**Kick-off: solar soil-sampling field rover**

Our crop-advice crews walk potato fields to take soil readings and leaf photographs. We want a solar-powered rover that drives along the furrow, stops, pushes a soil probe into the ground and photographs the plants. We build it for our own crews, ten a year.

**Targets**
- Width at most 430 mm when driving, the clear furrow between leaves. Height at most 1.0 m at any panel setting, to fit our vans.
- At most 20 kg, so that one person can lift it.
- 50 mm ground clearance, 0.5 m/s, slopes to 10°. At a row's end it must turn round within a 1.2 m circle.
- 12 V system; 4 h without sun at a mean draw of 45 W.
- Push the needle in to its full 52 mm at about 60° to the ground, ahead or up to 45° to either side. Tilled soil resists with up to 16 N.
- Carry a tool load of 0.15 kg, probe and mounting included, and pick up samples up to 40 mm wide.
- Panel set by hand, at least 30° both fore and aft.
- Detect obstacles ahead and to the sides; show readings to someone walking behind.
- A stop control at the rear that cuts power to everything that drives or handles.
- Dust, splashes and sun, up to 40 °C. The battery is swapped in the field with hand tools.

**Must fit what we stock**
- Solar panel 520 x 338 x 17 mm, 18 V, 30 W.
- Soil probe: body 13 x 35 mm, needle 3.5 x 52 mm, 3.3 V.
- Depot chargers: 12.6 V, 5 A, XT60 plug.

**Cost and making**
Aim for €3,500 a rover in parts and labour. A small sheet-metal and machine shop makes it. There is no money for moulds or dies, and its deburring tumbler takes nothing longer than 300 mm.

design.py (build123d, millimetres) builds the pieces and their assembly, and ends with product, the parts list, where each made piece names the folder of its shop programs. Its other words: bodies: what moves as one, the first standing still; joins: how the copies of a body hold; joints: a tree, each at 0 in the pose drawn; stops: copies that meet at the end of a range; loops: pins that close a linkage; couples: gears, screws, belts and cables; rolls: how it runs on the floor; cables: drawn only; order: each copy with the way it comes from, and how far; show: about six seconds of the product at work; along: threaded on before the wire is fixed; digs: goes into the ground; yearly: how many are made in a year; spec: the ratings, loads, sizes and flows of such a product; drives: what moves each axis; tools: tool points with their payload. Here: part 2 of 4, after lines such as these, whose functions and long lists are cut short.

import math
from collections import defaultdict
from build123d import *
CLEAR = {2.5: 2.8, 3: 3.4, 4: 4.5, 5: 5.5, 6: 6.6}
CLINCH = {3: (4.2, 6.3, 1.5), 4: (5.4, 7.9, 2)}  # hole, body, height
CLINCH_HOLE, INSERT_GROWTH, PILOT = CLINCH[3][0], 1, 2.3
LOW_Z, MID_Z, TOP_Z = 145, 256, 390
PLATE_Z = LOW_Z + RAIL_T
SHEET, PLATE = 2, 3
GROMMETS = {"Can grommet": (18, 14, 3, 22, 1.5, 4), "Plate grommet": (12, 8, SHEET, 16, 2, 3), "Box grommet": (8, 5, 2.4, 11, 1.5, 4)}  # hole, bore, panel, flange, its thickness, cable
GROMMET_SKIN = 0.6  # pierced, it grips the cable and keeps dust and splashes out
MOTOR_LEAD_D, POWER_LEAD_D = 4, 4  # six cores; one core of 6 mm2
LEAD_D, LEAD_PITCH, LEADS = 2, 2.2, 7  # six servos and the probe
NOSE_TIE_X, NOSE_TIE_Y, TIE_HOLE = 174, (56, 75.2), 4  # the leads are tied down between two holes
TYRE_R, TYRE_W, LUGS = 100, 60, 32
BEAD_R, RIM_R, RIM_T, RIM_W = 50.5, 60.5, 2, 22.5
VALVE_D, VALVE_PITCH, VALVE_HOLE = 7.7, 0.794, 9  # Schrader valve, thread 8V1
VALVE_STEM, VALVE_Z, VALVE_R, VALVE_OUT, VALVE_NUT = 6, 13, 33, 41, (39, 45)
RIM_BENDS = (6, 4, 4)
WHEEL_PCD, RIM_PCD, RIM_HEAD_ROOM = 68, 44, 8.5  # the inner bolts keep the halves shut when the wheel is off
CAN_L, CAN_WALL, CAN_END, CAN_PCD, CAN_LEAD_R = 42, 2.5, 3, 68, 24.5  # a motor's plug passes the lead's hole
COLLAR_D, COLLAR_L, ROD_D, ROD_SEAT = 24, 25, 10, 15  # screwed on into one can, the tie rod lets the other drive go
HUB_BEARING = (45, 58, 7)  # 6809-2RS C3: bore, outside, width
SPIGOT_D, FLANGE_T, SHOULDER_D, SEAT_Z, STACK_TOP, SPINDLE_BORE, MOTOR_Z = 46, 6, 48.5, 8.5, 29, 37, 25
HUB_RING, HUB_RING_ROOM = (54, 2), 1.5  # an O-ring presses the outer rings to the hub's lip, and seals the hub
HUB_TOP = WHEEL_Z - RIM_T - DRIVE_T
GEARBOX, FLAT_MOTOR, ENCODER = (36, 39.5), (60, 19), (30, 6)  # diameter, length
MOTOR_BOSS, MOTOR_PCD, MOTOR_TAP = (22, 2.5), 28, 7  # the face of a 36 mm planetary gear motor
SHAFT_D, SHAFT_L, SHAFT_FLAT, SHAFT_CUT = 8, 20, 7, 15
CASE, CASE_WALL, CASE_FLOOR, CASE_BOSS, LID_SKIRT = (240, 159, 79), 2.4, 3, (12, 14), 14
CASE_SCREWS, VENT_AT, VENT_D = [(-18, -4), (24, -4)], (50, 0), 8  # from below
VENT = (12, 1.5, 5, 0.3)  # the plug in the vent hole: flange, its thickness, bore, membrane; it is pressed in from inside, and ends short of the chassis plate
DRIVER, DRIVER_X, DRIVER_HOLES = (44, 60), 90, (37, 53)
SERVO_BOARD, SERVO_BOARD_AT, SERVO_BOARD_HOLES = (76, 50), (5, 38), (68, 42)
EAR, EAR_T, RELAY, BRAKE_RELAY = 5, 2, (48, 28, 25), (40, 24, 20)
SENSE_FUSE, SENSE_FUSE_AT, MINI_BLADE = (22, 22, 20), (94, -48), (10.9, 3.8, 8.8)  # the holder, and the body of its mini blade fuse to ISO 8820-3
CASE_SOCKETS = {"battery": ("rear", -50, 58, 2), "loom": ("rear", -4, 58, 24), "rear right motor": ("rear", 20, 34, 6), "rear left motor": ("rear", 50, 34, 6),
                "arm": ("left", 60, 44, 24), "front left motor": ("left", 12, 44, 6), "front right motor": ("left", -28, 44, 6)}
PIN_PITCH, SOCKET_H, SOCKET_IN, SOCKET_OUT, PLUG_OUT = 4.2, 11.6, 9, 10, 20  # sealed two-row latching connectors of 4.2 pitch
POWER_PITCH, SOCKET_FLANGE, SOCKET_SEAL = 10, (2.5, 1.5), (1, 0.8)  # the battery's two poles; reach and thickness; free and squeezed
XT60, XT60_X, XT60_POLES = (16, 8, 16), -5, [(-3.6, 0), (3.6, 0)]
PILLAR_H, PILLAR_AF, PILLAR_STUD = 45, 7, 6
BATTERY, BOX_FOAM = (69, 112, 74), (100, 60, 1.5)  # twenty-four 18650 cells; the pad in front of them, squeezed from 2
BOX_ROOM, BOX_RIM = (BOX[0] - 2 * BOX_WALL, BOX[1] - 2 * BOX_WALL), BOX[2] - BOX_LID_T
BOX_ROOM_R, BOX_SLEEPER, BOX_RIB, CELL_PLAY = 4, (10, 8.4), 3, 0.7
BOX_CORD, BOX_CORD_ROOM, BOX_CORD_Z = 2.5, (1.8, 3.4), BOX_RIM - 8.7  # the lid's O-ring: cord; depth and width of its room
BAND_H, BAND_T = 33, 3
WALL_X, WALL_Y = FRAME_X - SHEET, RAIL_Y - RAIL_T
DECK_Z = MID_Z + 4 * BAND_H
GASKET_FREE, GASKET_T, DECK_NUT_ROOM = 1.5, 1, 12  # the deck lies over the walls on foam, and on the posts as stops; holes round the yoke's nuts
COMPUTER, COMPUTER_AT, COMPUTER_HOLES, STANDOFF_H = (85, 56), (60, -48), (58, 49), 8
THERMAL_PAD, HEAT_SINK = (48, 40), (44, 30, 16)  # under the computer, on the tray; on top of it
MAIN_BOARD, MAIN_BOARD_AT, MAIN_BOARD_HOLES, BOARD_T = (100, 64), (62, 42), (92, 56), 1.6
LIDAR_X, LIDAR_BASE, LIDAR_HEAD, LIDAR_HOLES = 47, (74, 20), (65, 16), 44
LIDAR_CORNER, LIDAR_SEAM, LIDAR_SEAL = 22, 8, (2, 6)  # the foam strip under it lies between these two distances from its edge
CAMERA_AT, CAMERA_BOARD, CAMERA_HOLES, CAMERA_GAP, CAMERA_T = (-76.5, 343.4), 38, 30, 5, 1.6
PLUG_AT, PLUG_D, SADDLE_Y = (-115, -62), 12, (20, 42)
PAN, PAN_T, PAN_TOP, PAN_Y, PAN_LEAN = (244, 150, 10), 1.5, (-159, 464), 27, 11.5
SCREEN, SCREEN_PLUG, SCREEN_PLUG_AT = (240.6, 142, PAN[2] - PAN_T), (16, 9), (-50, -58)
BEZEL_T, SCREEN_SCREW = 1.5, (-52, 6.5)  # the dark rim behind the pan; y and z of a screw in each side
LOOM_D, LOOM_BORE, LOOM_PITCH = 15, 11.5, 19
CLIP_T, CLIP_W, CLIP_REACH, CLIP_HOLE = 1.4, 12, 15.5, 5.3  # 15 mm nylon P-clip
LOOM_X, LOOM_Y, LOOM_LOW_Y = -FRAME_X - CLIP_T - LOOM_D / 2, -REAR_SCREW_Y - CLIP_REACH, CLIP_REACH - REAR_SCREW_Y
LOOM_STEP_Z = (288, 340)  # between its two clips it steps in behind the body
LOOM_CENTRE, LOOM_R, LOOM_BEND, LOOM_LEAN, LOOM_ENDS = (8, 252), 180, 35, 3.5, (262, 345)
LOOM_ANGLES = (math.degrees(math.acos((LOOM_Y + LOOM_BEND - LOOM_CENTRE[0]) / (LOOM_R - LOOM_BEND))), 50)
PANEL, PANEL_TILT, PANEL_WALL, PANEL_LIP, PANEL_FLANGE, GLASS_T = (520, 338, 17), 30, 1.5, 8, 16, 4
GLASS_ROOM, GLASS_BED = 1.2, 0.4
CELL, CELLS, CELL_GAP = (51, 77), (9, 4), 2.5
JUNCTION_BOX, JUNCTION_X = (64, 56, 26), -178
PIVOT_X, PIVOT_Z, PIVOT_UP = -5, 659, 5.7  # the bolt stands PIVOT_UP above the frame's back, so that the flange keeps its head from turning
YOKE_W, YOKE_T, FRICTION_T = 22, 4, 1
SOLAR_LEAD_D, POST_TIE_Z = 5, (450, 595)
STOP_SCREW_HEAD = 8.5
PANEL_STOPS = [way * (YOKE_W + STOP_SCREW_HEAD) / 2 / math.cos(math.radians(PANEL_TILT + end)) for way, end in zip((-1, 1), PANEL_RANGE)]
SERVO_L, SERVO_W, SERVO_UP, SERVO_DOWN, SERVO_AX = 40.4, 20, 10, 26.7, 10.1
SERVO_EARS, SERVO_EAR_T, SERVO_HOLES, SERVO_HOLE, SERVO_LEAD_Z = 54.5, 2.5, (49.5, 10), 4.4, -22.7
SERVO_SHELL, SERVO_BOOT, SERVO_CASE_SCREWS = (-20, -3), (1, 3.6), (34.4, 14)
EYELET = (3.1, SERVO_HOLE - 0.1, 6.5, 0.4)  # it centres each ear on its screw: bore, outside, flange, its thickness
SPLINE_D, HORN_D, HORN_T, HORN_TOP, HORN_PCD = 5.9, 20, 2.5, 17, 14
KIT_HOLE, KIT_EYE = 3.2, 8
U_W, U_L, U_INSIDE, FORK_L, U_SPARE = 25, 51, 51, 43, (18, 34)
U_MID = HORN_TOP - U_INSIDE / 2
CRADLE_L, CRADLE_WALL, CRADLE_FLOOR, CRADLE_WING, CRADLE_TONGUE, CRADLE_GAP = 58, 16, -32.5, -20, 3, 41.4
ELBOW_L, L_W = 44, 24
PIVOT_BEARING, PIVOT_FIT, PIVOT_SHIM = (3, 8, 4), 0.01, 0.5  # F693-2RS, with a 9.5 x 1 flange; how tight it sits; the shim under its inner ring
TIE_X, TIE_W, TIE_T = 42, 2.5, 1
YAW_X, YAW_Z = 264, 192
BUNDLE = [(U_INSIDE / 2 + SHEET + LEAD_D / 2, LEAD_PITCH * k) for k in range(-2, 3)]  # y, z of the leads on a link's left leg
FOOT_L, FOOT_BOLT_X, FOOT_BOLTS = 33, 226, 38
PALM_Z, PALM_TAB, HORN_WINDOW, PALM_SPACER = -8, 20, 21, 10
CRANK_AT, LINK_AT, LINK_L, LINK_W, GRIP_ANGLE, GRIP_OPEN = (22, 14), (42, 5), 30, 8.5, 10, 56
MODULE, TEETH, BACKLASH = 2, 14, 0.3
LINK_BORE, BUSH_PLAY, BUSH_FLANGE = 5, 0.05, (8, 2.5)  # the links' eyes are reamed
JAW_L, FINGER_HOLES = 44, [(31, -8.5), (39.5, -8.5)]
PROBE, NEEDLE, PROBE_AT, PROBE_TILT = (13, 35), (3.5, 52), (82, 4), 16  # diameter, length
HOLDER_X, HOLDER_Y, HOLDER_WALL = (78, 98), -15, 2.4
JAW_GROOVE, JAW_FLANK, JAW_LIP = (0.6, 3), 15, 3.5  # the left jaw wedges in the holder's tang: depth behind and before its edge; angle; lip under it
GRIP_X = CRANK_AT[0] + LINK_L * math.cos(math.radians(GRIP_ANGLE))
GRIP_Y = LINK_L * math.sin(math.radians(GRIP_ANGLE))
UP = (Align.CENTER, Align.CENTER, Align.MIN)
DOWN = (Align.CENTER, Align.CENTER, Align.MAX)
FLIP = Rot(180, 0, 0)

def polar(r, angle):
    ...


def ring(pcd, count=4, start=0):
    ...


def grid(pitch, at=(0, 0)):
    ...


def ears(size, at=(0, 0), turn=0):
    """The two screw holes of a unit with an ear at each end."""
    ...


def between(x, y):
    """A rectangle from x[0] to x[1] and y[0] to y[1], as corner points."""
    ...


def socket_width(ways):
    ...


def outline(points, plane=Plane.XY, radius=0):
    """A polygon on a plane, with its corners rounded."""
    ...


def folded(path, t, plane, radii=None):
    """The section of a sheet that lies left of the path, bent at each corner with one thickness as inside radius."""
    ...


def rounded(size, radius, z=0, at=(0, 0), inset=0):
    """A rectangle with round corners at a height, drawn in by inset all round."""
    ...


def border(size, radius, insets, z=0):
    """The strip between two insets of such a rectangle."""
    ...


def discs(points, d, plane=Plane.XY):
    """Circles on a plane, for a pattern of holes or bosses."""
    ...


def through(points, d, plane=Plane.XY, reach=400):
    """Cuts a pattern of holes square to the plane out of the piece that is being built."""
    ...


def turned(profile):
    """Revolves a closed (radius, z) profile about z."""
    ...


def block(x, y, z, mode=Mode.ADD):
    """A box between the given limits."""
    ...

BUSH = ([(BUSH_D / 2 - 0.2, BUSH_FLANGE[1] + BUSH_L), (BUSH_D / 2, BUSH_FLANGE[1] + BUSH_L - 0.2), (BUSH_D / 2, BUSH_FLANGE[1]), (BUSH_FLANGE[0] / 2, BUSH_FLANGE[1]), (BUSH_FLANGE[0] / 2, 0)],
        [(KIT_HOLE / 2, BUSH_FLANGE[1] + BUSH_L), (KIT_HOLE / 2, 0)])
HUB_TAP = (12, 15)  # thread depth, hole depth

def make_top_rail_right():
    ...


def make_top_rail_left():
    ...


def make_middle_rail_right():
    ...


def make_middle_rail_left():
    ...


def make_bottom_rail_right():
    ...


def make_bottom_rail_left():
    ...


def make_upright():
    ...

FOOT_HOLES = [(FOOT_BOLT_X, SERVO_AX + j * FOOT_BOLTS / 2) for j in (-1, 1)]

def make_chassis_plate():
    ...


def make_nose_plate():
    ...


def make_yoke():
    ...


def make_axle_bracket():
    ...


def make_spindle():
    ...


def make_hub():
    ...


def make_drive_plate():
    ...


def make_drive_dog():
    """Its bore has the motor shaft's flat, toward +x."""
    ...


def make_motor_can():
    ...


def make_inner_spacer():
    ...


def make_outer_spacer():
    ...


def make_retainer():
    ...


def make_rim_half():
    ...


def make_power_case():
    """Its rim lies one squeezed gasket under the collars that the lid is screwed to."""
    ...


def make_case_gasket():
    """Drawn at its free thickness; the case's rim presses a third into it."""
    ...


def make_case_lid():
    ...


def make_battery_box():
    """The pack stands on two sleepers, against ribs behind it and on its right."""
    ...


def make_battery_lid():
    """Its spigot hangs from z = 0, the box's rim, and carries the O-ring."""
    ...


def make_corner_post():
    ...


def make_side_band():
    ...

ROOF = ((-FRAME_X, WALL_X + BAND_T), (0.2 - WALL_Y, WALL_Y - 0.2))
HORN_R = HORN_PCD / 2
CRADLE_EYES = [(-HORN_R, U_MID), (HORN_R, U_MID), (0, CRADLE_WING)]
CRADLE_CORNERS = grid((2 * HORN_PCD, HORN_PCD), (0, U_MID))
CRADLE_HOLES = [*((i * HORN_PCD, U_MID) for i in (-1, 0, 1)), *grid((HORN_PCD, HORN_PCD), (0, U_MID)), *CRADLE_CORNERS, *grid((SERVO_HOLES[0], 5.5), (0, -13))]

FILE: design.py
def make_cradle():
    """The servo stands in its middle, output up; the wall is at +y."""
    half, relief = CRADLE_L / 2, -2.5 * SHEET
    side = [(SERVO_L / 2, CRADLE_FLOOR), (SERVO_L / 2, CRADLE_WING), (half, CRADLE_WING), (half, 0), (CRADLE_GAP / 2, 0), (CRADLE_GAP / 2, relief)]
    with BuildPart() as cradle:
        extrude(folded([(-SERVO_W / 2, CRADLE_FLOOR), (CRADLE_WALL, CRADLE_FLOOR), (CRADLE_WALL, 0), (-SERVO_W / 2, 0)], SHEET, Plane.YZ), half, both=True)
        extrude(outline([*side, *((-x, z) for x, z in side[::-1])], Plane.XZ), CRADLE_L, both=True, mode=Mode.INTERSECT)
        fillet(cradle.edges().filter_by(Axis.Z).group_by(Axis.Y)[0], 2)
        fillet(cradle.edges().filter_by(Axis.Y).filter_by_position(Axis.Z, CRADLE_WING - 0.1, CRADLE_WING + 0.1), 2)
        tongue = CRADLE_GAP / 2 - SHEET
        extrude(outline(between((-tongue, tongue), (U_MID - 2, CRADLE_TONGUE)), Plane.XZ.offset(-CRADLE_WALL), 2), SHEET, dir=(0, -1, 0))
        through([(i * (tongue + SHEET / 2), relief) for i in (-1, 1)], SHEET, Plane.XZ)
        through(CRADLE_EYES, KIT_EYE, Plane.XZ)
        through(CRADLE_HOLES, KIT_HOLE, Plane.XZ)
        through(grid(SERVO_HOLES), KIT_HOLE, reach=2 * SHEET)
        through([(i * SERVO_AX, 0) for i in (-1, 1)], CLINCH_HOLE)
    return cradle.part


def u_bracket(length, spare):
    """It turns about y, and its web faces +x."""
    y = U_INSIDE / 2 + SHEET
    with BuildPart() as bracket:
        extrude(folded([(-U_W / 2, -y), (length, -y), (length, y), (-U_W / 2, y)], SHEET, Plane.XY), U_W / 2, both=True)
        with BuildSketch(Plane.XZ):
            Circle(U_W / 2)
            Rectangle(length, U_W, align=(Align.MIN, Align.CENTER))
        extrude(amount=y, both=True, mode=Mode.INTERSECT)
        through([(0, 0)], PIVOT_BEARING[1] - PIVOT_FIT, Plane.XZ)
        through([*ring(HORN_PCD), *((x, 0) for x in spare)], KIT_HOLE, Plane.XZ)
        through([(0, 0)], KIT_EYE, Plane.YZ.offset(length), 2 * SHEET)
        through([*ring(HORN_PCD), *ring(34, 2)], KIT_HOLE, Plane.YZ.offset(length), 2 * SHEET)
    return bracket.part


def make_u_bracket():
    return u_bracket(U_L, U_SPARE)


def make_yaw_fork():
    return u_bracket(FORK_L, U_SPARE[1:])


L_PATTERN = SERVO_AX + HORN_R


def make_l_bracket():
    z = -CRADLE_WALL - SHEET
    with BuildPart() as bracket:
        extrude(folded([(L_PATTERN - L_W / 2, z), (ELBOW_L, z), (ELBOW_L, L_W / 2)], SHEET, Plane.XZ), L_W / 2, both=True)
        fillet(bracket.edges().filter_by(Axis.Z).group_by(Axis.X)[0] + bracket.edges().filter_by(Axis.X).group_by(Axis.Z)[-1], L_W / 2 - 1)
        through([(L_PATTERN, 0)], KIT_EYE)
        through([(L_PATTERN + x, y) for x, y in ring(HORN_PCD)], KIT_HOLE)
        through([(0, 0)], KIT_EYE, Plane.YZ)
        through(ring(HORN_PCD), KIT_HOLE, Plane.YZ)
    return bracket.part


FOOT_X, FOOT_Z = YAW_X - CRADLE_WALL, PLATE_Z + PLATE


def make_arm_foot():
    """Its heel lies on the y axis."""
    top = YAW_Z + CRADLE_TONGUE + 1 - FOOT_Z
    with BuildPart() as foot:
        extrude(folded([(-FOOT_L, 0), (0, 0), (0, top)], PLATE, Plane.XZ), CRADLE_L / 2, both=True)
        fillet(foot.edges().filter_by(Axis.Z).group_by(Axis.X)[0] + foot.edges().filter_by(Axis.X).group_by(Axis.Z)[-1], 3)
        through([(x - FOOT_X, y - SERVO_AX) for x, y in FOOT_HOLES], CLEAR[4])
        through([(y, YAW_Z + z - FOOT_Z) for y, z in CRADLE_CORNERS], CLEAR[3], Plane.YZ)
    return foot.part


PALM_SERVO = [(CRANK_AT[0] + x, CRANK_AT[1] + SERVO_AX + y) for x, y in grid(SERVO_HOLES[::-1])]
PALM_PIVOTS = [(CRANK_AT[0], -CRANK_AT[1]), LINK_AT, (LINK_AT[0], -LINK_AT[1])]
PALM_TAB_HOLES = [(0, 0), *ring(HORN_PCD)[:3]]
PALM_OUTLINE = [(8, -10), (14, -21), (31, -21), (38, -9.5), (46.5, -9.5), (46.5, 9.5), (39, 9.5), (36, 22), (31.5, 30), (31.5, 53.5), (12.5, 53.5), (12.5, 30), (8, 22)]
FINGER_OUTLINE = [(-4.5, -4.5), (4, -4.5), (16, -CRANK_AT[1]), (JAW_L, -CRANK_AT[1]), (JAW_L, -4.5), (28, -3), (10, 4.5), (-4.5, 4.5)]
FINGER_PIVOTS = [(0, 0), (LINK_AT[0] - CRANK_AT[0], LINK_AT[1] - CRANK_AT[1])]


def make_palm():
    with BuildPart() as palm:
        extrude(folded([(0, PALM_TAB / 2 + 1), (0, PALM_Z), (CRANK_AT[0], PALM_Z)], SHEET, Plane.XZ), PALM_TAB / 2, both=True)
        fillet(palm.edges().filter_by(Axis.X).group_by(Axis.Z)[-1], PALM_TAB / 2 - 1)
        extrude(outline(PALM_OUTLINE, Plane.XY.offset(PALM_Z), 3), SHEET, dir=(0, 0, 1))
        extrude(outline(between((18, 26), (29, 43)), Plane.XY.offset(PALM_Z), 2), SHEET, dir=(0, 0, 1), mode=Mode.SUBTRACT)
        through([CRANK_AT], HORN_WINDOW)
        through([*PALM_SERVO, *PALM_PIVOTS], KIT_HOLE)
        through(PALM_TAB_HOLES, KIT_HOLE, Plane.YZ, 2 * SHEET)
    return palm.part


PITCH_R = MODULE * TEETH / 2
ROOT_R = PITCH_R - 1.25 * MODULE


def tooth():
    """One involute tooth of 20 degrees, pointing along +x."""
    base, involute = PITCH_R * math.cos(math.radians(20)), lambda a: math.tan(a) - a
    half = lambda r: math.degrees((math.pi * MODULE - BACKLASH) / 4 / PITCH_R + involute(math.radians(20)) - involute(math.acos(base / r)))
    flank = [polar(r, half(r)) for r in (base, PITCH_R + 0.4, PITCH_R + MODULE)]
    back, root = [(x, -y) for x, y in flank], polar(ROOT_R - 0.5, half(base))
    with BuildSketch() as shape:
        with BuildLine():
            ThreePointArc(*flank)
            ThreePointArc(*back)
            Line(flank[2], back[2])
            Polyline(flank[0], root, (root[0], -root[1]), back[0])
        make_face()
    return shape.sketch


def crank(first_tooth):
    """A toothed sector with its arm along +x."""
    with BuildSketch() as shape:
        Circle(ROOT_R)
        with Locations((LINK_L / 2, 0)):
            SlotCenterToCenter(LINK_L, LINK_W)
        with PolarLocations(0, 5, first_tooth, 5 * 360 / TEETH):
            add(tooth())
        with Locations((LINK_L, 0)):
            Circle(LINK_BORE / 2, mode=Mode.SUBTRACT)
    return shape.sketch


def make_driving_crank():
    with BuildPart() as part:
        extrude(crank(-90 - 3.5 * 360 / TEETH), SHEET, dir=(0, 0, 1))
        through([(0, 0), *ring(HORN_PCD)], KIT_HOLE)
    return part.part


def make_driven_crank():
    with BuildPart() as part:
        extrude(crank(90 - 360 / TEETH), SHEET, dir=(0, 0, 1))
        through([(0, 0)], LINK_BORE)
    return part.part


def make_idle_link():
    with BuildPart() as link:
        with BuildSketch():
            with Locations((LINK_L / 2, 0)):
                SlotCenterToCenter(LINK_L, LINK_W)
        extrude(amount=SHEET)
        through([(0, 0), (LINK_L, 0)], LINK_BORE)
    return link.part


def make_finger():
    with BuildPart() as finger:
        extrude(outline(FINGER_OUTLINE, radius=3), SHEET)
        through([*FINGER_PIVOTS, *FINGER_HOLES], KIT_HOLE)
    return finger.part


def make_pivot_bush():
    with BuildPart() as bush:
        turned(BUSH[0] + BUSH[1][::-1])
    return bush.part


PROBE_PLANE = Plane((PROBE_AT[0], 0, PROBE_AT[1]), (0, 1, 0), (polar(1, PROBE_TILT)[0], 0, -polar(1, PROBE_TILT)[1]))
HOLDER_SCREWS = [(GRIP_X + x, -CRANK_AT[1] - GRIP_Y - y) for x, y in FINGER_HOLES]
HOLDER_SET = PROBE_PLANE.from_local_coords((0, 0, 5))


def make_probe_holder():
    seat, r = PALM_Z + SHEET, PROBE[0] / 2 + HOLDER_WALL
    with BuildPart() as holder:
        extrude(discs([(0, 0)], 2 * r, PROBE_PLANE.offset(-10)), 40)
        block(HOLDER_X, (-r, r), (seat + 0.3, 20), Mode.INTERSECT)
        block(HOLDER_X, (HOLDER_Y, 0), (seat, HOLDER_SET.Z + 4))  # lug on the right finger
        block(HOLDER_X, (-GRIP_Y, GRIP_Y + JAW_GROOVE[1]), (PALM_Z - JAW_LIP, seat + 4))  # tang between the jaws
        flank = [(GRIP_Y + y, y * math.tan(math.radians(JAW_FLANK))) for y in (-JAW_GROOVE[0], 2 * JAW_GROOVE[1])]
        extrude(outline([*((y, seat + z) for y, z in flank), *((y, PALM_Z - z) for y, z in flank[::-1])], Plane.YZ), HOLDER_X[1], both=True, mode=Mode.SUBTRACT)
        extrude(discs([(0, 0)], PROBE[0] + 0.3, PROBE_PLANE), PROBE[1], mode=Mode.SUBTRACT)
        extrude(discs([(0, 0)], 5, PROBE_PLANE), -10, mode=Mode.SUBTRACT)
        extrude(discs(HOLDER_SCREWS, 3 + INSERT_GROWTH, Plane.XY.offset(seat)), 5.5, mode=Mode.SUBTRACT)
        extrude(discs([(HOLDER_SET.X, HOLDER_SET.Z)], 3 + INSERT_GROWTH, Plane.XZ), -HOLDER_Y, mode=Mode.SUBTRACT)
    return holder.part


# ---------------------------------------------------------------- circuit boards

def bare_board(size, holes):
    with BuildPart() as board:
        with BuildSketch():
            RectangleRounded(*size, 2)
        extrude(amount=BOARD_T)
        through(grid(holes), KIT_HOLE)
    return board.part


def make_controller_board():
    return bare_board(MAIN_BOARD, MAIN_BOARD_HOLES)


def make_servo_board():
    return bare_board(SERVO_BOARD, SERVO_BOARD_HOLES)


# ---------------------------------------------------------------- bought units

def make_tyre():
    side = [(BEAD_R, 16.5), (BEAD_R, RIM_W - RIM_BENDS[1]), (BEAD_R + RIM_BENDS[1], RIM_W), (58, RIM_W), (RIM_R + 1.5, RIM_W + 3)]
    shoulder, tread, lining = (TYRE_R - 8, TYRE_W / 2 - 3), (TYRE_R - 3.5, TYRE_W / 2 - 7), (TYRE_R - 12, 19)
    other = lambda p: (p[0], -p[1])
    zigzag = [(-1.3, 0.5), (-1.3, 10), (1.7, 13), (1.7, 17), (-1.5, 20), (-1.5, 32), (1.5, 32), (1.5, 21), (4.3, 18), (4.3, 12), (1.3, 9), (1.3, 0.5)]
    with BuildPart() as tyre:
        with BuildSketch(Plane.XZ):
            with BuildLine():
                for half in (lambda p: p, other):
                    Polyline(*map(half, [(58, 17), *side]))
                    ThreePointArc(*map(half, (side[-1], (77, TYRE_W / 2), shoulder)))
                    Line(half(shoulder), half(tread))
                    ThreePointArc(*map(half, (lining, (75, TYRE_W / 2 - 5), (58, 17))))
                ThreePointArc(tread, (TYRE_R, 0), other(tread))
                ThreePointArc(lining, (TYRE_R - 6.5, 0), other(lining))
            make_face()
            add(outline(between((TYRE_R - 2, TYRE_R + 1), (-1, 1))), mode=Mode.SUBTRACT)  # the groove round the crown
            for z in (-1, 1):  # a rib round each side wall
                add(outline([(65, z * 26), (65.5, z * 28), (67, z * 28.5), (68, z * 27)]))
        revolve(axis=Axis.Z)
        for turn in (Rot(0, 0, 0), Rot(0, 0, 180 / LUGS) * FLIP):
            groove = outline(zigzag, Plane((TYRE_R - 1.6, 0, 0), (0, 1, 0), (polar(1, 12)[0], 0, polar(1, 12)[1])))
            extrude(Sketch([(turn * Rot(0, 0, 360 * k / LUGS) * groove).face() for k in range(LUGS)]), 8, clean=False, mode=Mode.SUBTRACT)
            notch = outline([(82, TYRE_W / 2 + 1), (83, TYRE_W / 2 - 1.6), (TYRE_R - 5, TYRE_W / 2 - 7.5), (TYRE_R, TYRE_W / 2 + 1)], Plane.XZ.offset(-1.5))
            extrude(Sketch([(turn * Rot(0, 0, 180 * (k + 0.5) / LUGS) * notch).face() for k in range(2 * LUGS)]), 3, clean=False, mode=Mode.SUBTRACT)
    return tyre.part


def make_inner_tube():
    with BuildPart() as tube:
        with Locations(Location((VALVE_NUT[0], 0, VALVE_Z), (0, 90, 0))):
            Cylinder(VALVE_D / 2, 23, align=UP)
        Torus(72.5, 20.6)
        Torus(72.5, 19.2, mode=Mode.SUBTRACT)
    return tube.part


def make_valve_elbow():
    """Its swivel nut screws onto the tube's valve."""
    seat = Plane.YZ.offset(VALVE_NUT[0])
    with BuildPart() as elbow:
        with BuildLine(Plane.XZ) as stem:
            FilletPolyline((VALVE_NUT[0], VALVE_Z), (VALVE_R, VALVE_Z), (VALVE_R, VALVE_OUT - 7), radius=4)
        sweep(discs([(0, VALVE_Z)], VALVE_STEM, seat), stem.line)
        extrude(discs([(0, VALVE_Z)], VALVE_D + 2, seat.offset(-1)), VALVE_NUT[1] - VALVE_NUT[0] + 1)
        extrude(discs([(0, VALVE_Z)], VALVE_D, seat), VALVE_NUT[1] - VALVE_NUT[0], mode=Mode.SUBTRACT)
        with Locations((VALVE_R, 0, VALVE_OUT)):
            Cylinder(VALVE_D / 2 + 0.6, 10, align=DOWN)  # cap
        fillet(elbow.edges().group_by(Axis.Z)[-1], 1.5)
    return elbow.part


def make_gear_motor():
    rear = -GEARBOX[1] - FLAT_MOTOR[1]
    with BuildPart() as motor:
        turned([(0, -MOTOR_TAP), (SHAFT_D / 2 + 0.1, -MOTOR_TAP), (SHAFT_D / 2 + 0.1, MOTOR_BOSS[1]), (MOTOR_BOSS[0] / 2, MOTOR_BOSS[1]), (MOTOR_BOSS[0] / 2, 0), (GEARBOX[0] / 2 - 0.8, 0), (GEARBOX[0] / 2, -0.8),
                (GEARBOX[0] / 2, -GEARBOX[1]), (FLAT_MOTOR[0] / 2, -GEARBOX[1]), (FLAT_MOTOR[0] / 2, rear + 1.5), (FLAT_MOTOR[0] / 2 - 1.5, rear), (ENCODER[0] / 2, rear), (ENCODER[0] / 2, rear - ENCODER[1]), (0, rear - ENCODER[1])])
        extrude(discs(ring(MOTOR_PCD, start=45), 3), -MOTOR_TAP, mode=Mode.SUBTRACT)
        extrude(discs([(0, CAN_LEAD_R)], MOTOR_LEAD_D + 3, Plane.XY.offset(rear)), -3)  # the boot of its fixed lead
    return motor.part


def make_motor_shaft():
    with BuildPart() as shaft:
        turned([(0, -MOTOR_TAP), (SHAFT_D / 2, -MOTOR_TAP), (SHAFT_D / 2, SHAFT_L - 0.4), (SHAFT_D / 2 - 0.4, SHAFT_L), (0, SHAFT_L)])
        block((SHAFT_FLAT - SHAFT_D / 2, SHAFT_D), (-SHAFT_D, SHAFT_D), (SHAFT_L - SHAFT_CUT, SHAFT_L), Mode.SUBTRACT)
    return shaft.part


def tube(outside, bore, length):
    with BuildPart() as part:
        turned(between((bore / 2, outside / 2), (0, length)))
    return part.part


def outer_ring(size, inner, land, flange=0):
    """A sealed bearing's outer ring, with the balls and the sunk seals; a flange is 1 thick."""
    r, w = size[1] / 2, size[2]
    rim = [(r, 0), (r, w - 1), (flange / 2, w - 1), (flange / 2, w)] if flange else [(r, 0), (r, w)]
    with BuildPart() as part:
        turned([(inner / 2 + 0.03, 0.3), (land / 2, 0.3), (land / 2, 0), *rim, (land / 2, w), (land / 2, w - 0.3), (inner / 2 + 0.03, w - 0.3)])
    return part.part


def make_hub_bearing_inner():
    return tube(49, HUB_BEARING[0], HUB_BEARING[2])


def make_hub_bearing_outer():
    return outer_ring(HUB_BEARING, 49, 54)


def make_pivot_bearing_inner():
    return tube(4.8, PIVOT_BEARING[0], PIVOT_BEARING[2])


def make_pivot_bearing_outer():
    return outer_ring(PIVOT_BEARING, 4.8, 6.6, 9.5)


def servo_case(shell):
    """A standard servo's case; shell leaves room for the aluminium middle of the strong kind."""
    mid = SERVO_AX - SERVO_L / 2
    with BuildPart() as case:
        with BuildSketch(Plane.XY.offset(-SERVO_DOWN)):
            with Locations((mid, 0)):
                RectangleRounded(SERVO_L, SERVO_W, 1)
        extrude(amount=SERVO_UP + SERVO_DOWN)
        for z0, z1, deep in [(*SERVO_SHELL, 1.2)] if shell else [(z, z + 0.3, 0.3) for z in SERVO_SHELL]:
            with BuildSketch(Plane.XY.offset(z0)):
                with Locations((mid, 0)):
                    Rectangle(SERVO_L + 1, SERVO_W + 1)
                    Rectangle(SERVO_L - 2 * deep, SERVO_W - 2 * deep, mode=Mode.SUBTRACT)
            extrude(amount=z1 - z0, mode=Mode.SUBTRACT)
        with BuildSketch():
            with Locations((mid, 0)):
                RectangleRounded(SERVO_EARS, SERVO_W - 1, 1.6)
        extrude(amount=SERVO_EAR_T)
        through(grid(SERVO_HOLES, (mid, 0)), SERVO_HOLE)
        extrude(discs([(0, 0)], 13, Plane.XY.offset(SERVO_UP)), 1.6)
        extrude(discs([(-8, 0)], 10, Plane.XY.offset(SERVO_UP)), 1.6)
        extrude(discs([(0, 0)], SPLINE_D + 0.1, Plane.XY.offset(SERVO_UP + 1.6)), -6, mode=Mode.SUBTRACT)
        extrude(discs([(0, SERVO_LEAD_Z)], SERVO_BOOT[1], Plane.YZ.offset(SERVO_AX)), SERVO_BOOT[0])  # the lead's boot
        screws = grid(SERVO_CASE_SCREWS, (mid, 0))  # four sunk screw heads in the bottom cover
        extrude(discs(screws, 4, Plane.XY.offset(-SERVO_DOWN)), 1.6, mode=Mode.SUBTRACT)
        extrude(discs(screws, 3.2, Plane.XY.offset(1.6 - SERVO_DOWN)), -1.2)
    return case.part


def make_servo_case():
    return servo_case(False)


def make_strong_servo_case():
    return servo_case(True)


def make_strong_servo_shell():
    with BuildPart() as shell:
        with BuildSketch(Plane.XY.offset(SERVO_SHELL[0])):
            with Locations((SERVO_AX - SERVO_L / 2, 0)):
                RectangleRounded(SERVO_L, SERVO_W, 1)
                Rectangle(SERVO_L - 2.4, SERVO_W - 2.4, mode=Mode.SUBTRACT)
        extrude(amount=SERVO_SHELL[1] - SERVO_SHELL[0])
    return shell.part


def make_servo_output():
    """The 25-tooth spline with its disc horn."""
    low, disc = SERVO_UP - 4.4, HORN_TOP - HORN_T
    with BuildPart() as output:
        turned([(0, low), (SPLINE_D / 2, low), (SPLINE_D / 2, disc - 2.4), (4.4, disc - 2.4), (4.4, disc), (HORN_D / 2, disc), (HORN_D / 2, HORN_TOP), (1.5, HORN_TOP), (1.5, HORN_TOP - 7), (0, HORN_TOP - 7)])
        through(ring(HORN_PCD), 3)
    return output.part


def make_servo_eyelet():
    """Its flange lies on z = 0."""
    bore, outside, flange, thick = EYELET
    with BuildPart() as eyelet:
        turned([(bore / 2, 0.1 - SERVO_EAR_T), (outside / 2, 0.1 - SERVO_EAR_T), (outside / 2, 0), (flange / 2, 0), (flange / 2, thick), (bore / 2, thick)])
    return eyelet.part


def make_soil_probe():
    (d, length), (needle, reach) = PROBE, NEEDLE
    with BuildPart() as probe:
        turned([(0, 0), (d / 2, 0), (d / 2, length - 6), (needle / 2 + 1.5, length), (needle / 2, length), (needle / 2, length - 8), (0, length - 8)])
    return probe.part


def make_probe_needle():
    (d, length), (needle, reach) = PROBE, NEEDLE
    with BuildPart() as part:
        turned([(0, length - 8), (needle / 2, length - 8), (needle / 2, length + reach - 7), (0.2, length + reach), (0, length + reach)])
    return part.part


GLASS_Z = PANEL[2] - 1.2


def make_panel_frame():
    length, width, height = PANEL
    with BuildPart() as frame:
        Box(length, width, height, align=UP)
        for inset, z in ((PANEL_FLANGE, (0, height)), (PANEL_LIP, (PANEL_WALL, height)), (PANEL_WALL, (PANEL_WALL, GLASS_Z - GLASS_T - 1.2)), (PANEL_WALL, (GLASS_Z - GLASS_T - GLASS_BED, GLASS_Z + GLASS_BED))):
            block((inset - length / 2, length / 2 - inset), (inset - width / 2, width / 2 - inset), z, Mode.SUBTRACT)
        with BuildSketch(Plane.XY.offset(GLASS_Z - GLASS_T - 2), Plane.XY.offset(2)):  # the profile's two grooves
            Rectangle(length + 1, width + 1)
            Rectangle(length - 0.8, width - 0.8, mode=Mode.SUBTRACT)
        extrude(amount=0.8, mode=Mode.SUBTRACT)
        through([(0, PIVOT_UP)], 5.1, Plane.XZ)
        extrude(discs([(x, PIVOT_UP) for x in PANEL_STOPS], 5.1, Plane.XZ), -width, mode=Mode.SUBTRACT)
    return frame.part


def make_panel_seal():
    with BuildPart() as seal:
        for inset, grow, mode in ((PANEL_WALL, GLASS_BED, Mode.ADD), (PANEL_WALL + GLASS_ROOM, 0, Mode.SUBTRACT), (PANEL_LIP, GLASS_BED, Mode.SUBTRACT)):
            with Locations((0, 0, GLASS_Z - GLASS_T / 2)):
                Box(PANEL[0] - 2 * inset, PANEL[1] - 2 * inset, GLASS_T + 2 * grow, mode=mode)
    return seal.part


def cell_pattern():
    """Thirty-six cells, each a sixth of a wafer with its outer corners cropped; they lie on the laminate's face."""
    pitch = [size + CELL_GAP for size in CELL]
    with BuildSketch(Plane.XY.offset(GLASS_Z)) as cells:
        with GridLocations(*pitch, *CELLS):
            Rectangle(*CELL)
        with GridLocations(3 * pitch[0], 2 * pitch[1], 4, 3):
            RegularPolygon(8, 4, mode=Mode.SUBTRACT)
    return cells.sketch


def make_panel_glass():
    with BuildPart() as glass:
        with Locations((0, 0, GLASS_Z)):
            Box(PANEL[0] - 2 * (PANEL_WALL + GLASS_ROOM), PANEL[1] - 2 * (PANEL_WALL + GLASS_ROOM), GLASS_T, align=DOWN)
    return glass.part


def make_panel_cells():
    with BuildPart() as cells:
        extrude(cell_pattern(), 0.2)
    return cells.part


def make_junction_box():
    with BuildPart() as box:
        with Locations((JUNCTION_X, 0, GLASS_Z - GLASS_T)):
            Box(*JUNCTION_BOX, align=DOWN)
        fillet(box.edges().filter_by(Axis.Z), 5)
        chamfer(box.edges().group_by(Axis.Z)[0], 2)
        extrude(discs([(JUNCTION_X, -2)], 12, Plane.XZ), -JUNCTION_BOX[1] / 2 - 10)  # gland
    return box.part


def make_lidar_base():
    side, height = LIDAR_BASE
    with BuildPart() as base:
        extrude(rounded((side, side), LIDAR_CORNER), height)
        chamfer(base.edges().group_by(Axis.Z)[-1], 1.5)
        extrude(border((side, side), LIDAR_CORNER, (-1, 0.5), LIDAR_SEAM), 0.6, mode=Mode.SUBTRACT)
        extrude(border((side, side), LIDAR_CORNER, (LIDAR_SEAL[0] - 0.5, LIDAR_SEAL[1] + 0.5)), GASKET_T, mode=Mode.SUBTRACT)
        extrude(discs([(0, 0)], 30.1, Plane.XY.offset(height)), -10, mode=Mode.SUBTRACT)
        extrude(discs(grid((LIDAR_HOLES, LIDAR_HOLES)), 3), 7, mode=Mode.SUBTRACT)
        Cylinder(5, 6, align=DOWN)  # socket
    return base.part


def make_lidar_gasket():
    """Drawn at its free thickness; the lidar presses a third into it."""
    with BuildPart() as gasket:
        extrude(border((LIDAR_BASE[0],) * 2, LIDAR_CORNER, LIDAR_SEAL), GASKET_FREE)
    return gasket.part


def make_lidar_head():
    r, low, top = LIDAR_HEAD[0] / 2, LIDAR_BASE[1] + 0.8, LIDAR_BASE[1] + LIDAR_HEAD[1]
    with BuildPart() as head:
        turned([(0, LIDAR_BASE[1] - 10), (15, LIDAR_BASE[1] - 10), (15, low), (r, low), (r, top - 3), (r + 2.5, top - 3), (r + 2.5, top - 1), (r, top), (0, top)])
        extrude(discs([(j * 11, low + 6) for j in (-1, 1)], 8, Plane.YZ.offset(r - 6)), 8, mode=Mode.SUBTRACT)  # sender and receiver
    return head.part


def make_camera_board():
    with BuildPart() as board:
        extrude(outline(between(*[(-CAMERA_BOARD / 2, CAMERA_BOARD / 2)] * 2), radius=2), CAMERA_T)
        through(grid((CAMERA_HOLES, CAMERA_HOLES)), CLEAR[2.5])
    return board.part


def make_camera_lens():
    with BuildPart() as lens:
        turned([(0, 0), (17, 0), (17, 10), (18, 10), (18, 14), (14, 14), (14, 18), (15, 18), (15, 26), (13.5, 26), (13.5, 30), (15, 30), (15, 37), (14, 37), (14, 40), (15, 40), (15, 48), (13, 48), (8, 44), (4, 45.2), (0, 45.5)])
        block((-6, 6), (-CAMERA_BOARD / 2 - 5, -12), (0, 10))  # tripod foot
    return lens.part


def make_screen():
    y, z = SCREEN_SCREW
    with BuildPart() as screen:
        Box(*SCREEN, align=UP)
        chamfer(screen.edges().group_by(Axis.Z)[0], PAN_T)
        extrude(rounded(PAN, 2, SCREEN[2]), BEZEL_T)
        with Locations((0, 0, SCREEN[2] + BEZEL_T)):
            Box(SCREEN[0] - 18, SCREEN[1] - 16, 0.4, align=DOWN, mode=Mode.SUBTRACT)
        with Locations(SCREEN_PLUG_AT):
            Box(*SCREEN_PLUG, 4, align=DOWN)
        for i in (-1, 1):
            extrude(discs([(y, z - PAN_T)], 2.5, Plane.YZ.offset(i * SCREEN[0] / 2)), -i * 6, mode=Mode.SUBTRACT)
    return screen.part


def loom_path():
    """The loom's middle line: up the right upright, over the deck in an arch that leans forward, and down on the left."""
    hubs = [Vector(LOOM_CENTRE) + Vector(polar(LOOM_R - LOOM_BEND, a)) for a in LOOM_ANGLES]
    with BuildLine() as arch:
        CenterArc(hubs[0], LOOM_BEND, 180, LOOM_ANGLES[0] - 180)
        CenterArc(LOOM_CENTRE, LOOM_R, LOOM_ANGLES[0], LOOM_ANGLES[1] - LOOM_ANGLES[0])
        CenterArc(hubs[1], LOOM_BEND, LOOM_ANGLES[1], -LOOM_ANGLES[1])
        Line((hubs[1].X + LOOM_BEND, hubs[1].Y), (hubs[1].X + LOOM_BEND, LOOM_ENDS[1]))
    knee = Vector(0, LOOM_Y, hubs[0].Y - 4)
    leaning = Pos(knee) * Rot(0, LOOM_LEAN, 0) * Pos(-knee) * (Plane.YZ * Wire(arch.edges()))
    with BuildLine() as leg:
        FilletPolyline((0, LOOM_LOW_Y, LOOM_ENDS[0]), (0, LOOM_LOW_Y, LOOM_STEP_Z[0]), (0, LOOM_Y, LOOM_STEP_Z[1]), knee, leaning @ 0, radius=LOOM_BEND)
    return Wire([*leg.edges(), *leaning.edges()])


def make_spiral_wrap():
    path = loom_path()
    turns = round(path.length / LOOM_PITCH)
    with BuildPart() as wrap:
        with BuildSketch(Plane(path @ 0, z_dir=path % 0)):
            Circle(LOOM_D / 2)
            Circle(LOOM_BORE / 2, mode=Mode.SUBTRACT)
        sweep(path=path)
        with BuildSketch(*[Plane(path @ (k / turns), z_dir=path % (k / turns) + Vector(0.2, 0, 0)) for k in range(1, turns)]):  # the gaps between its turns
            Circle(LOOM_D / 2 + 2)
            Circle(LOOM_D / 2 - 0.7, mode=Mode.SUBTRACT)
        extrude(amount=0.8, both=True, mode=Mode.SUBTRACT)
    return wrap.part


def make_p_clip():
    """The loom runs along z; the tab lies toward +y."""
    r = LOOM_D / 2
    with BuildPart() as clip:
        with BuildSketch():
            Circle(r + CLIP_T)
            add(outline(between((r - CLIP_T, r + CLIP_T), (0, CLIP_REACH + CLIP_W / 2))))
            Circle(r, mode=Mode.SUBTRACT)
        extrude(amount=CLIP_W / 2, both=True)
        fillet(clip.edges().filter_by(Axis.X).group_by(Axis.Y)[-1], 0.4 * CLIP_W)
        through([(CLIP_REACH, 0)], CLIP_HOLE, Plane.YZ)
    return clip.part


def cable_tie(half):
    """A strap drawn tight round an outline in y and z, given by its upper half; the head sits between the first two corners."""
    inside = outline([*half, *((y, -z) for y, z in half[::-1])], Plane.YZ)
    with BuildPart() as tie:
        extrude(offset(inside, TIE_T, mode=Mode.PRIVATE), TIE_W / 2, both=True)
        extrude(inside, TIE_W / 2, both=True, mode=Mode.SUBTRACT)
        y, z = (half[0][0] + half[1][0]) / 2, half[0][1]
        block((-TIE_W, TIE_W), (y - 2, y + 2), (z + TIE_T / 2, z + 3.5))
    return tie.part


def make_link_tie():
    """Round a U bracket's left leg and the leads on it."""
    return cable_tie([(U_INSIDE / 2, U_W / 2), (U_INSIDE / 2 + SHEET, U_W / 2), (BUNDLE[-1][0] + LEAD_D / 2, BUNDLE[-1][1] + LEAD_D / 2)])


def make_post_tie():
    """Round the yoke's left post and the panel's lead."""
    return cable_tie([(-YOKE_T, YOKE_W / 2), (0, YOKE_W / 2), (SOLAR_LEAD_D + 0.1, SOLAR_LEAD_D / 2)])


def make_nose_tie():
    """Through two holes of the nose plate, whose top is y = 0, and over the arm's leads."""
    reach = (NOSE_TIE_Y[1] - NOSE_TIE_Y[0]) / 2 - TIE_T
    with BuildPart() as tie:
        for grow, mode in ((TIE_T, Mode.ADD), (0, Mode.SUBTRACT)):
            block((-TIE_W / 2, TIE_W / 2), (-PLATE - grow, LEAD_PITCH + grow), (-reach - grow, reach + grow), mode)
        block((-TIE_W, TIE_W), (-PLATE - 3.5, -PLATE - TIE_T / 2), (-2, 2))
    return tie.part

def make_lead_saddle():
    """A stick-on base with its tie round the panel's lead, which runs along y."""
    z = TOP_Z - DECK_Z + SOLAR_LEAD_D / 2 + 0.1
    with BuildPart() as saddle:
        extrude(rounded((12, 12), 1), TOP_Z - DECK_Z)
        extrude(discs([(0, z)], SOLAR_LEAD_D + 2 * TIE_T, Plane.XZ), TIE_W / 2, both=True)
        block((-2, 2), (-2, 2), (z + SOLAR_LEAD_D / 2 + TIE_T / 2, z + SOLAR_LEAD_D / 2 + 3.5))
        through([(0, z)], SOLAR_LEAD_D + 0.1, Plane.XZ)
    return saddle.part


def grommet(name):
    hole, bore, panel, flange, lip, pierced = GROMMETS[name]
    with BuildPart() as part:
        with Locations((0, 0, lip / 2), (0, 0, -panel - lip / 2)):
            Cylinder(flange / 2, lip)
        fillet(part.edges(), 0.4 * lip)
        Cylinder(hole / 2, panel, align=DOWN)
        extrude(discs([(0, 0)], bore, Plane.XY.offset(lip - GROMMET_SKIN)), -panel - 2 * lip, mode=Mode.SUBTRACT)
        through([(0, 0)], pierced)
    return part.part


def make_case_vent():
    """Its flange lies on z = 0, the case's floor, and the membrane closes its bore at the top."""
    flange, lip, bore, skin = VENT
    low = 0.2 - CASE_FLOOR
    with BuildPart() as vent:
        turned([(0, lip), (flange / 2, lip), (flange / 2, 0), (VENT_D / 2, 0), (VENT_D / 2, low), (bore / 2, low), (bore / 2, lip - skin), (0, lip - skin)])
    return vent.part


def make_cable_gland():
    with BuildPart() as gland:
        turned([(4, -7), (8, -7), (8, 0), (9.5, 0), (9.5, 1), (8, 1), (8, 7), (9.4, 7), (9.4, 19), (6.6, 23), (4, 23)])
        hexagon(19, 1, 4.5)
        hexagon(19, 7, 9)
        through([(0, 0)], 8)
    return gland.part


def panel_socket(ways):
    """It snaps into a wall whose outer face is z = 0, and its flange presses the seal on that face."""
    half, (reach, thick) = socket_width(ways) / 2, SOCKET_FLANGE
    side = [(half - 1, -SOCKET_IN), (half, -SOCKET_IN + 1), (half, -7), (half + 0.9, -CASE_WALL - 0.3), (half + 0.9, -CASE_WALL), (half, -CASE_WALL), (half, SOCKET_OUT)]
    with BuildPart() as socket:
        extrude(outline([*side, *((-x, z) for x, z in side[::-1])], Plane.XZ), SOCKET_H / 2, both=True)
        extrude(rounded((2 * (half + reach), SOCKET_H + 2 * reach), 1.5, SOCKET_SEAL[1]), thick)
        block((1.2 - half, half - 1.2), (1.2 - SOCKET_H / 2, SOCKET_H / 2 - 1.2), (0, SOCKET_OUT), Mode.SUBTRACT)
    return socket.part


def socket_seal(ways):
    """Drawn at its free thickness."""
    half, reach = socket_width(ways) / 2, SOCKET_FLANGE[0]
    with BuildPart() as seal:
        extrude(rounded((2 * (half + reach), SOCKET_H + 2 * reach), 1.5), SOCKET_SEAL[0])
        block((-half, half), (-SOCKET_H / 2, SOCKET_H / 2), (0, SOCKET_SEAL[0]), Mode.SUBTRACT)
    return seal.part


def cable_plug(ways):
    half = socket_width(ways) / 2 - 1.25
    with BuildPart() as plug:
        block((-half, half), (1.25 - SOCKET_H / 2, SOCKET_H / 2 - 1.25), (0, PLUG_OUT))
        extrude(outline([(3, 15), (6, 15), (6, 4), (7.4, 4), (7.4, PLUG_OUT), (6, PLUG_OUT), (6, 17), (3, 17)], Plane.YZ), 2.5, both=True)  # latch
    return plug.part


def pack(size):
    with BuildPart() as cells:
        Box(*size, align=UP)
        fillet(cells.edges().filter_by(Axis.Z), BOX_ROOM_R)
    return cells.part


def make_thermal_pad():
    """Squeezed from 7 to 6."""
    return pack((*THERMAL_PAD, STANDOFF_H - SHEET))


def make_hub_ring():
    with BuildPart() as o_ring:
        Torus(sum(HUB_RING) / 2, HUB_RING[1] / 2)
    return o_ring.part


def make_box_seal():
    """An O-ring, stretched round the lid's spigot."""
    path = rounded(BOX_ROOM, BOX_ROOM_R, inset=BOX_CORD_ROOM[0] / 2).wire()
    with BuildPart() as o_ring:
        sweep(discs([(0, 0)], BOX_CORD, Plane(path @ 0, z_dir=path % 0)), path)
    return o_ring.part


def make_deck_gasket():
    """Drawn at its free thickness; the walls press a third into it."""
    with BuildPart() as gasket:
        block(*ROOF, (-GASKET_FREE, 0))
        block((-WALL_X, WALL_X), (BAND_T - WALL_Y, WALL_Y - BAND_T), (-GASKET_FREE, 0), Mode.SUBTRACT)
    return gasket.part


def make_box_pad():
    return pack(BOX_FOAM)


def eared(size, ways, fuses=0):
    """A unit with a screw ear at each end and a row of terminals on top."""
    length, width, height = size
    with BuildPart() as unit:
        Box(length + 4 * EAR, min(width, 14), EAR_T, align=UP)
        Box(length, width, height - 3, align=UP)
        with Locations((0, 0, height - 3)):
            with GridLocations(length / (ways + 0.5), 0, ways, 1):
                Box(length / (ways + 2), 9, 3, align=UP)
            if fuses:
                with GridLocations(length / (fuses + 1), width - 10, fuses, 2):
                    Box(4, 8, 2, align=UP)
        through(ears(size), CLEAR[3])
    return unit.part


def make_sense_fuse():
    with BuildPart() as holder:
        add(eared(SENSE_FUSE, 2))
        with Locations((0, MINI_BLADE[1] - SENSE_FUSE[1] / 2, SENSE_FUSE[2] - 3)):
            Box(*MINI_BLADE, align=UP)
    return holder.part


def make_motor_driver():
    with BuildPart() as driver:
        Box(*DRIVER, BOARD_T, align=UP)
        through(grid(DRIVER_HOLES), KIT_HOLE)
        block((-18, -8), (-20, 20), (BOARD_T, 14))  # terminals and encoder sockets
        for y in range(-15, 16, 5):
            block((2, 18), (y - 1, y + 1), (BOARD_T, 13))  # heat sink
        extrude(discs([(-3, -22), (-3, 22)], 8, Plane.XY.offset(BOARD_T)), 12)
    return driver.part


def make_computer():
    """Its origin lies between the four holes."""
    x0 = -COMPUTER_HOLES[0] / 2 - 3.5
    with BuildPart() as computer:
        extrude(outline(between((x0, x0 + COMPUTER[0]), (-COMPUTER[1] / 2, COMPUTER[1] / 2)), radius=3), BOARD_T)
        through(grid(COMPUTER_HOLES), CLEAR[2.5])
        for y in (-19, -1, 17):
            block((x0 + COMPUTER[0] - 17, x0 + COMPUTER[0] + 2), (y - 7, y + 7), (BOARD_T, 17))  # USB and network sockets
        block((-25, 25), (22, 27), (BOARD_T, 10))  # pin header
        with Locations((0, 0, BOARD_T)):  # heat sink
            Box(*HEAT_SINK[:2], 3, align=UP)
            with GridLocations(0, (HEAT_SINK[1] - 1.2) / 6, 1, 7):
                Box(HEAT_SINK[0], 1.2, HEAT_SINK[2], align=UP)
        block((-24, 18), (-27, -19), (BOARD_T, 6))  # supply, display and camera sockets
    return computer.part


def module(size):
    """A small board that hangs from z = 0, with its shield and socket."""
    with BuildPart() as part:
        Box(size[0], size[1], BOARD_T, align=DOWN)
        Box(size[0] - 8, size[1] - 6, size[2], align=DOWN)
    return part.part


def make_charge_socket():
    with BuildPart() as socket:
        Box(*XT60, align=UP)
        chamfer(socket.edges().filter_by(Axis.Z).group_by(Axis.X)[-1], 2.4)
        extrude(discs(XT60_POLES, 4.3, Plane.XY.offset(XT60[2])), -8, mode=Mode.SUBTRACT)
    return socket.part


def make_pack_plug():
    """It mates with an XT60 socket whose face is z = 0."""
    with BuildPart() as plug:
        Box(*XT60, align=UP)
        chamfer(plug.edges().filter_by(Axis.Z).group_by(Axis.X)[-1], 2.4)
        extrude(discs(XT60_POLES, 4.2), -7)
    return plug.part


def make_panel_plug():
    with BuildPart() as plug:
        Cylinder(PLUG_D / 2, 10, align=DOWN)
        Cylinder(8, 18, align=UP)
        fillet(plug.edges().group_by(Axis.Z)[-1], 5)
        extrude(discs([(0, 9)], 11, Plane.XZ), -22)
    return plug.part


def make_stop_button():
    with BuildPart() as body:
        turned([(0, -13), (11, -13), (11, 0), (14.75, 0), (14.75, 10), (13.5, 11), (9.1, 11), (9.1, 5), (0, 5)])
    return body.part


def make_stop_head():
    with BuildPart() as head:
        turned([(0, 10.2), (9, 10.2), (9, 20), (15, 20), (15, 39), (0, 39)])
        fillet(head.edges().group_by(Axis.Z)[-1], 9)
    return head.part


def make_stop_contacts():
    with BuildPart() as contacts:
        block((-14.75, 14.75), (-14.75, 14.75), (-19, -13))
        block((-4.85, 4.85), (-19, 19), (-47, -19))
    return contacts.part


def make_rocker_switch():
    with BuildPart() as switch:
        turned([(0, -17), (11.35, -17), (11.35, -8), (12, -SHEET - 0.3), (11.45, -SHEET), (11.45, 0), (13, 0), (13, 1.2), (12, 2.2), (0, 2.2)])
        with Locations(Location((0, 0, 1), (10, 0, 0))):
            Cylinder(9.4, 3.6, align=UP)
        for y in (-3.5, 3.5):
            block((-3.15, 3.15), (y - 0.4, y + 0.4), (-25, -17))
    return switch.part


# ---------------------------------------------------------------- fasteners

SUNK_HEAD = 6.72
PAN_HEAD = {2.5: (5, 2.1), 2.9: (5.6, 2.4), 3: (5.6, 2.4), 4: (8, 3.1)}  # diameter, height
BUTTON_HEAD = {3: (5.7, 1.65, 2), 4: (7.6, 2.2, 2.5), 5: (9.5, 2.75, 3)}  # diameter, height, key
CAP_HEAD = {4: (7, 4, 3), 5: (STOP_SCREW_HEAD, 5, 4)}
NUT = {3: (5.5, 2.4), 4: (7, 3.2), 5: (8, 4.7), 10: (16, 8.4), 12: (15, 2.8), 16: (22, 5)}  # across flats, height
LOCK_NUT_H = {3: 4, 4: 5, 5: 6.2}
WASHER, WAVE_T = {3: (7, 3.2, 0.5), 5: (10, 5.3, 1)}, 0.5


def hexagon(across, z, height, mode=Mode.ADD):
    extrude(outline(ring(across / math.cos(math.pi / 6), 6), Plane.XY.offset(z)), height, dir=(0, 0, 1), mode=mode)


def screw(kind, d, length):
    """The head bears on z = 0, and the shank points down."""
    shank = [(0, -length), (0.38 * d, -length), (d / 2, 0.12 * d - length)]
    with BuildPart() as part:
        if kind in ("ISO7045", "TAPPING"):
            head, high = PAN_HEAD[d]
            turned([*shank, (d / 2, 0), (head / 2, 0), (head / 2, 0.45 * high), (0.43 * head, 0.8 * high), (0.28 * head, high), (0, high)])
            for x, y in ((0.5, 0.13), (0.13, 0.5)):
                block((-x * d, x * d), (-y * d, y * d), (0.35 * high, high), Mode.SUBTRACT)
        elif kind == "ISO7380":
            head, high, key = BUTTON_HEAD[d]
            turned([*shank, (d / 2, 0), (head / 2, 0), (head / 2, 0.2 * high), (0.39 * head, 0.7 * high), (0.23 * head, high), (0, high)])
            hexagon(key, 0.3 * high, high, Mode.SUBTRACT)
        elif kind == "ISO4762":
            head, high, key = CAP_HEAD[d]
            turned([*shank, (d / 2, 0), (head / 2, 0), (head / 2, high), (0, high)])
            hexagon(key, high / 2, high, Mode.SUBTRACT)
        elif kind == "ISO10642":
            turned([*shank, (d / 2, (d - SUNK_HEAD) / 2), (SUNK_HEAD / 2, 0), (0, 0)])
            hexagon(2, -1.2, 2, Mode.SUBTRACT)
        elif kind == "ISO4026":
            turned([*shank, (d / 2, 0), (0, 0)])
            hexagon(d / 2, -0.4 * d, d, Mode.SUBTRACT)
        elif kind == "ISO4017":
            turned([*shank, (d / 2, 0), (0, 0)])
            hexagon(NUT[d][0], 0, 0.7 * d)
    return part.part


def nut(d, collar=0):
    across, high = NUT[d]
    with BuildPart() as part:
        hexagon(across, 0, high)
        if collar:
            Cylinder(across / 2 - 0.2, collar, align=UP)
        through([(0, 0)], d)
    return part.part


def make_wing_nut():
    with BuildPart() as part:
        Cone(5, 4, 6.5, align=UP)
        for i in (-1, 1):
            extrude(outline([(i * x, z) for x, z in ((3.2, 2), (4.4, 2), (12.5, 9), (12.5, 11.5), (8.5, 13), (3.2, 6.5))], Plane.XZ), 1, both=True)
        through([(0, 0)], 5)
    return part.part


def clinch_nut(d):
    hole, across, high = CLINCH[d]
    with BuildPart() as part:
        turned([(d / 2, -0.9), (hole / 2, -0.9), (hole / 2, 0), (across / 2, 0), (across / 2, high), (d / 2, high)])
    return part.part


def stud(d, length):
    with BuildPart() as part:
        turned([(0, 0), (d / 2, 0), (d / 2, length - 0.12 * d), (0.38 * d, length), (0, length)])
    return part.part


def insert(d, length):
    with BuildPart() as part:
        turned(between((d / 2, (d + INSERT_GROWTH) / 2), (-length, 0)))
    return part.part


def make_pillar():
    with BuildPart() as pillar:
        hexagon(PILLAR_AF, 0, PILLAR_H)
        Cylinder(2, PILLAR_H + PILLAR_STUD, align=UP)
        Cylinder(2, 10, align=UP, mode=Mode.SUBTRACT)
    return pillar.part


# ---------------------------------------------------------------- the list of pieces

def made(folder, material, finish, **more):
    return {"folder": folder, "material": material, "finish": finish, **more}


def bought(name, material, finish, grams, **more):
    return {"bought": name, "material": material, "finish": finish, "grams": grams, **more}


def threads(d, points, z0, z1, male=False):
    pitch = {2.5: 0.45, 3: 0.5, 4: 0.7, 5: 0.8, 10: 1.5, 12: 1.5, 16: 1.5, 22: 1.5}[d]
    return [{"male": male, "d": d, "pitch": pitch, "from": [x, y, z0], "to": [x, y, z1]} for x, y in points]


BAR_STOCK, SECTION, BENDABLE = "aluminium 6061-T6", "aluminium 6063-T6", "aluminium 5052-H32"
BLUE, RED, BLACK = "#1557c8 plastic", "#e42a1c plastic", "black plastic"
CENTRE = [(0, 0)]
MOTOR = "planetary gear motor 36 mm with flat 60 mm can, 12 V, 60 rpm, 3 N m, 100:1, encoder"
SERVO, STRONG_SERVO = "hobby servo standard 55 g, sealed to IP67, metal gears, 1 N m, with disc horn", "hobby servo standard 65 g, sealed to IP67, digital, steel gears, 270 deg, 4.4 N m at 6.8 V, with disc horn"
WRIST_SERVO_NAME = "hobby servo standard 65 g, sealed to IP67, digital, 270 deg, 3.2 N m at 7.4 V, with disc horn"
SERVO_RATINGS = {"Servo": (0.33, 1, 350), "Wrist servo": (0.97, 2.9, 420), "Strong servo": (1.46, 4.4, 350)}  # at SERVO_VOLTS: a third of the stall torque, the stall torque, the speed
SOLAR, TYRE = "framed solar panel 18 V 30 W, 520 x 338 x 17, for 12 V", "pneumatic tyre 2.50-4 with inner tube, 200 x 60, lug tread"
LIDAR, CAMERA = "2D lidar 360 deg, 5 V 1 W, with its motor", "board camera 38 x 38 with 6 mm CS lens, 3.3 V"
STOP, SOIL = "latching mushroom stop switch for a 22 mm hole, 30 mm head, 1 NC, 10 A", "soil moisture probe 3.3 V, 13 x 35 with a 52 mm needle"
VALVE_THREAD = {"male": True, "d": VALVE_D, "pitch": VALVE_PITCH, "from": [VALVE_NUT[0], 0, VALVE_Z], "to": [VALVE_NUT[1], 0, VALVE_Z]}
GLAND, PACK_PLUG = "nylon cable gland M16 x 1.5 with its locknut, for an 8 mm cable", "XT60 plug and socket, 30 A, 60 A peak"
CONNECTORS = {ways: "sealed keyed latching panel connector IP67, " + ("10 pitch, 2 ways, 50 A" if ways == 2 else f"4.2 pitch, {ways} ways, 9 A") for *place, ways in CASE_SOCKETS.values()}
HORN_THREADS = threads(3, ring(HORN_PCD), HORN_TOP, HORN_TOP - HORN_T) + threads(3, CENTRE, HORN_TOP, HORN_TOP - 7)
SCREEN_THREADS = [{"male": False, "d": 2.5, "pitch": 0.45, **{end: [i * (SCREEN[0] / 2 - deep), SCREEN_SCREW[0], SCREEN_SCREW[1] - PAN_T] for end, deep in (("from", 0), ("to", 6))}} for i in (-1, 1)]

# name: (what builds it, what it is)
PIECES = {
    "Top rail right": (make_top_rail_right, made("top_rail_right", SECTION, "aluminium")),
    "Top rail left": (make_top_rail_left, made("top_rail_left", SECTION, "aluminium")),
    "Middle rail right": (make_middle_rail_right, made("middle_rail_right", SECTION, "aluminium")),
    "Middle rail left": (make_middle_rail_left, made("middle_rail_left", SECTION, "aluminium")),
    "Bottom rail right": (make_bottom_rail_right, made("bottom_rail_right", SECTION, "aluminium")),
    "Bottom rail left": (make_bottom_rail_left, made("bottom_rail_left", SECTION, "aluminium")),
    "Upright": (make_upright, made("upright", SECTION, "aluminium")),
    "Chassis plate": (make_chassis_plate, made("chassis_plate", BENDABLE, "aluminium")),
    "Nose plate": (make_nose_plate, made("nose_plate", BENDABLE, "aluminium")),
    "Yoke": (make_yoke, made("yoke", BENDABLE, "aluminium")),
    "Axle bracket": (make_axle_bracket, made("axle_bracket", BENDABLE, "aluminium")),
    "Spindle": (make_spindle, made("spindle", BAR_STOCK, "aluminium", threads=threads(4, ring(CAN_PCD, start=45), 0, FLANGE_T))),
    "Hub": (make_hub, made("hub", BAR_STOCK, "aluminium", threads=threads(5, ring(WHEEL_PCD), HUB_TOP, HUB_TOP - HUB_TAP[0]))),
    "Drive plate": (make_drive_plate, made("drive_plate", BAR_STOCK, "aluminium")),
    "Drive dog": (make_drive_dog, made("drive_dog", "steel C45", "zinc steel")),
    "Motor can": (make_motor_can, made("motor_can", BAR_STOCK, "black paint", threads=threads(ROD_D, CENTRE, -CAN_L - COLLAR_L, CAN_END - CAN_L))),
    "Inner spacer": (make_inner_spacer, made("inner_spacer", BAR_STOCK, "aluminium")),
    "Outer spacer": (make_outer_spacer, made("outer_spacer", BAR_STOCK, "aluminium")),
    "Retainer": (make_retainer, made("retainer", BAR_STOCK, "aluminium")),
    "Rim half": (make_rim_half, made("rim_half", BENDABLE, "aluminium")),
    "Power case": (make_power_case, made("power_case", "PETG", BLUE)),
    "Case lid": (make_case_lid, made("case_lid", BENDABLE, "aluminium")),
    "Case gasket": (make_case_gasket, made("case_gasket", "foam", "black rubber")),
    "Battery box": (make_battery_box, made("battery_box", "PETG", BLUE)),
    "Battery lid": (make_battery_lid, made("battery_lid", "PETG", BLUE)),
    "Corner post": (make_corner_post, made("corner_post", "ASA", BLACK)),
    "Black side band": (make_side_band, made("side_band", "acrylic", BLACK)),
    "Red side band": (make_side_band, made("side_band", "acrylic", RED)),
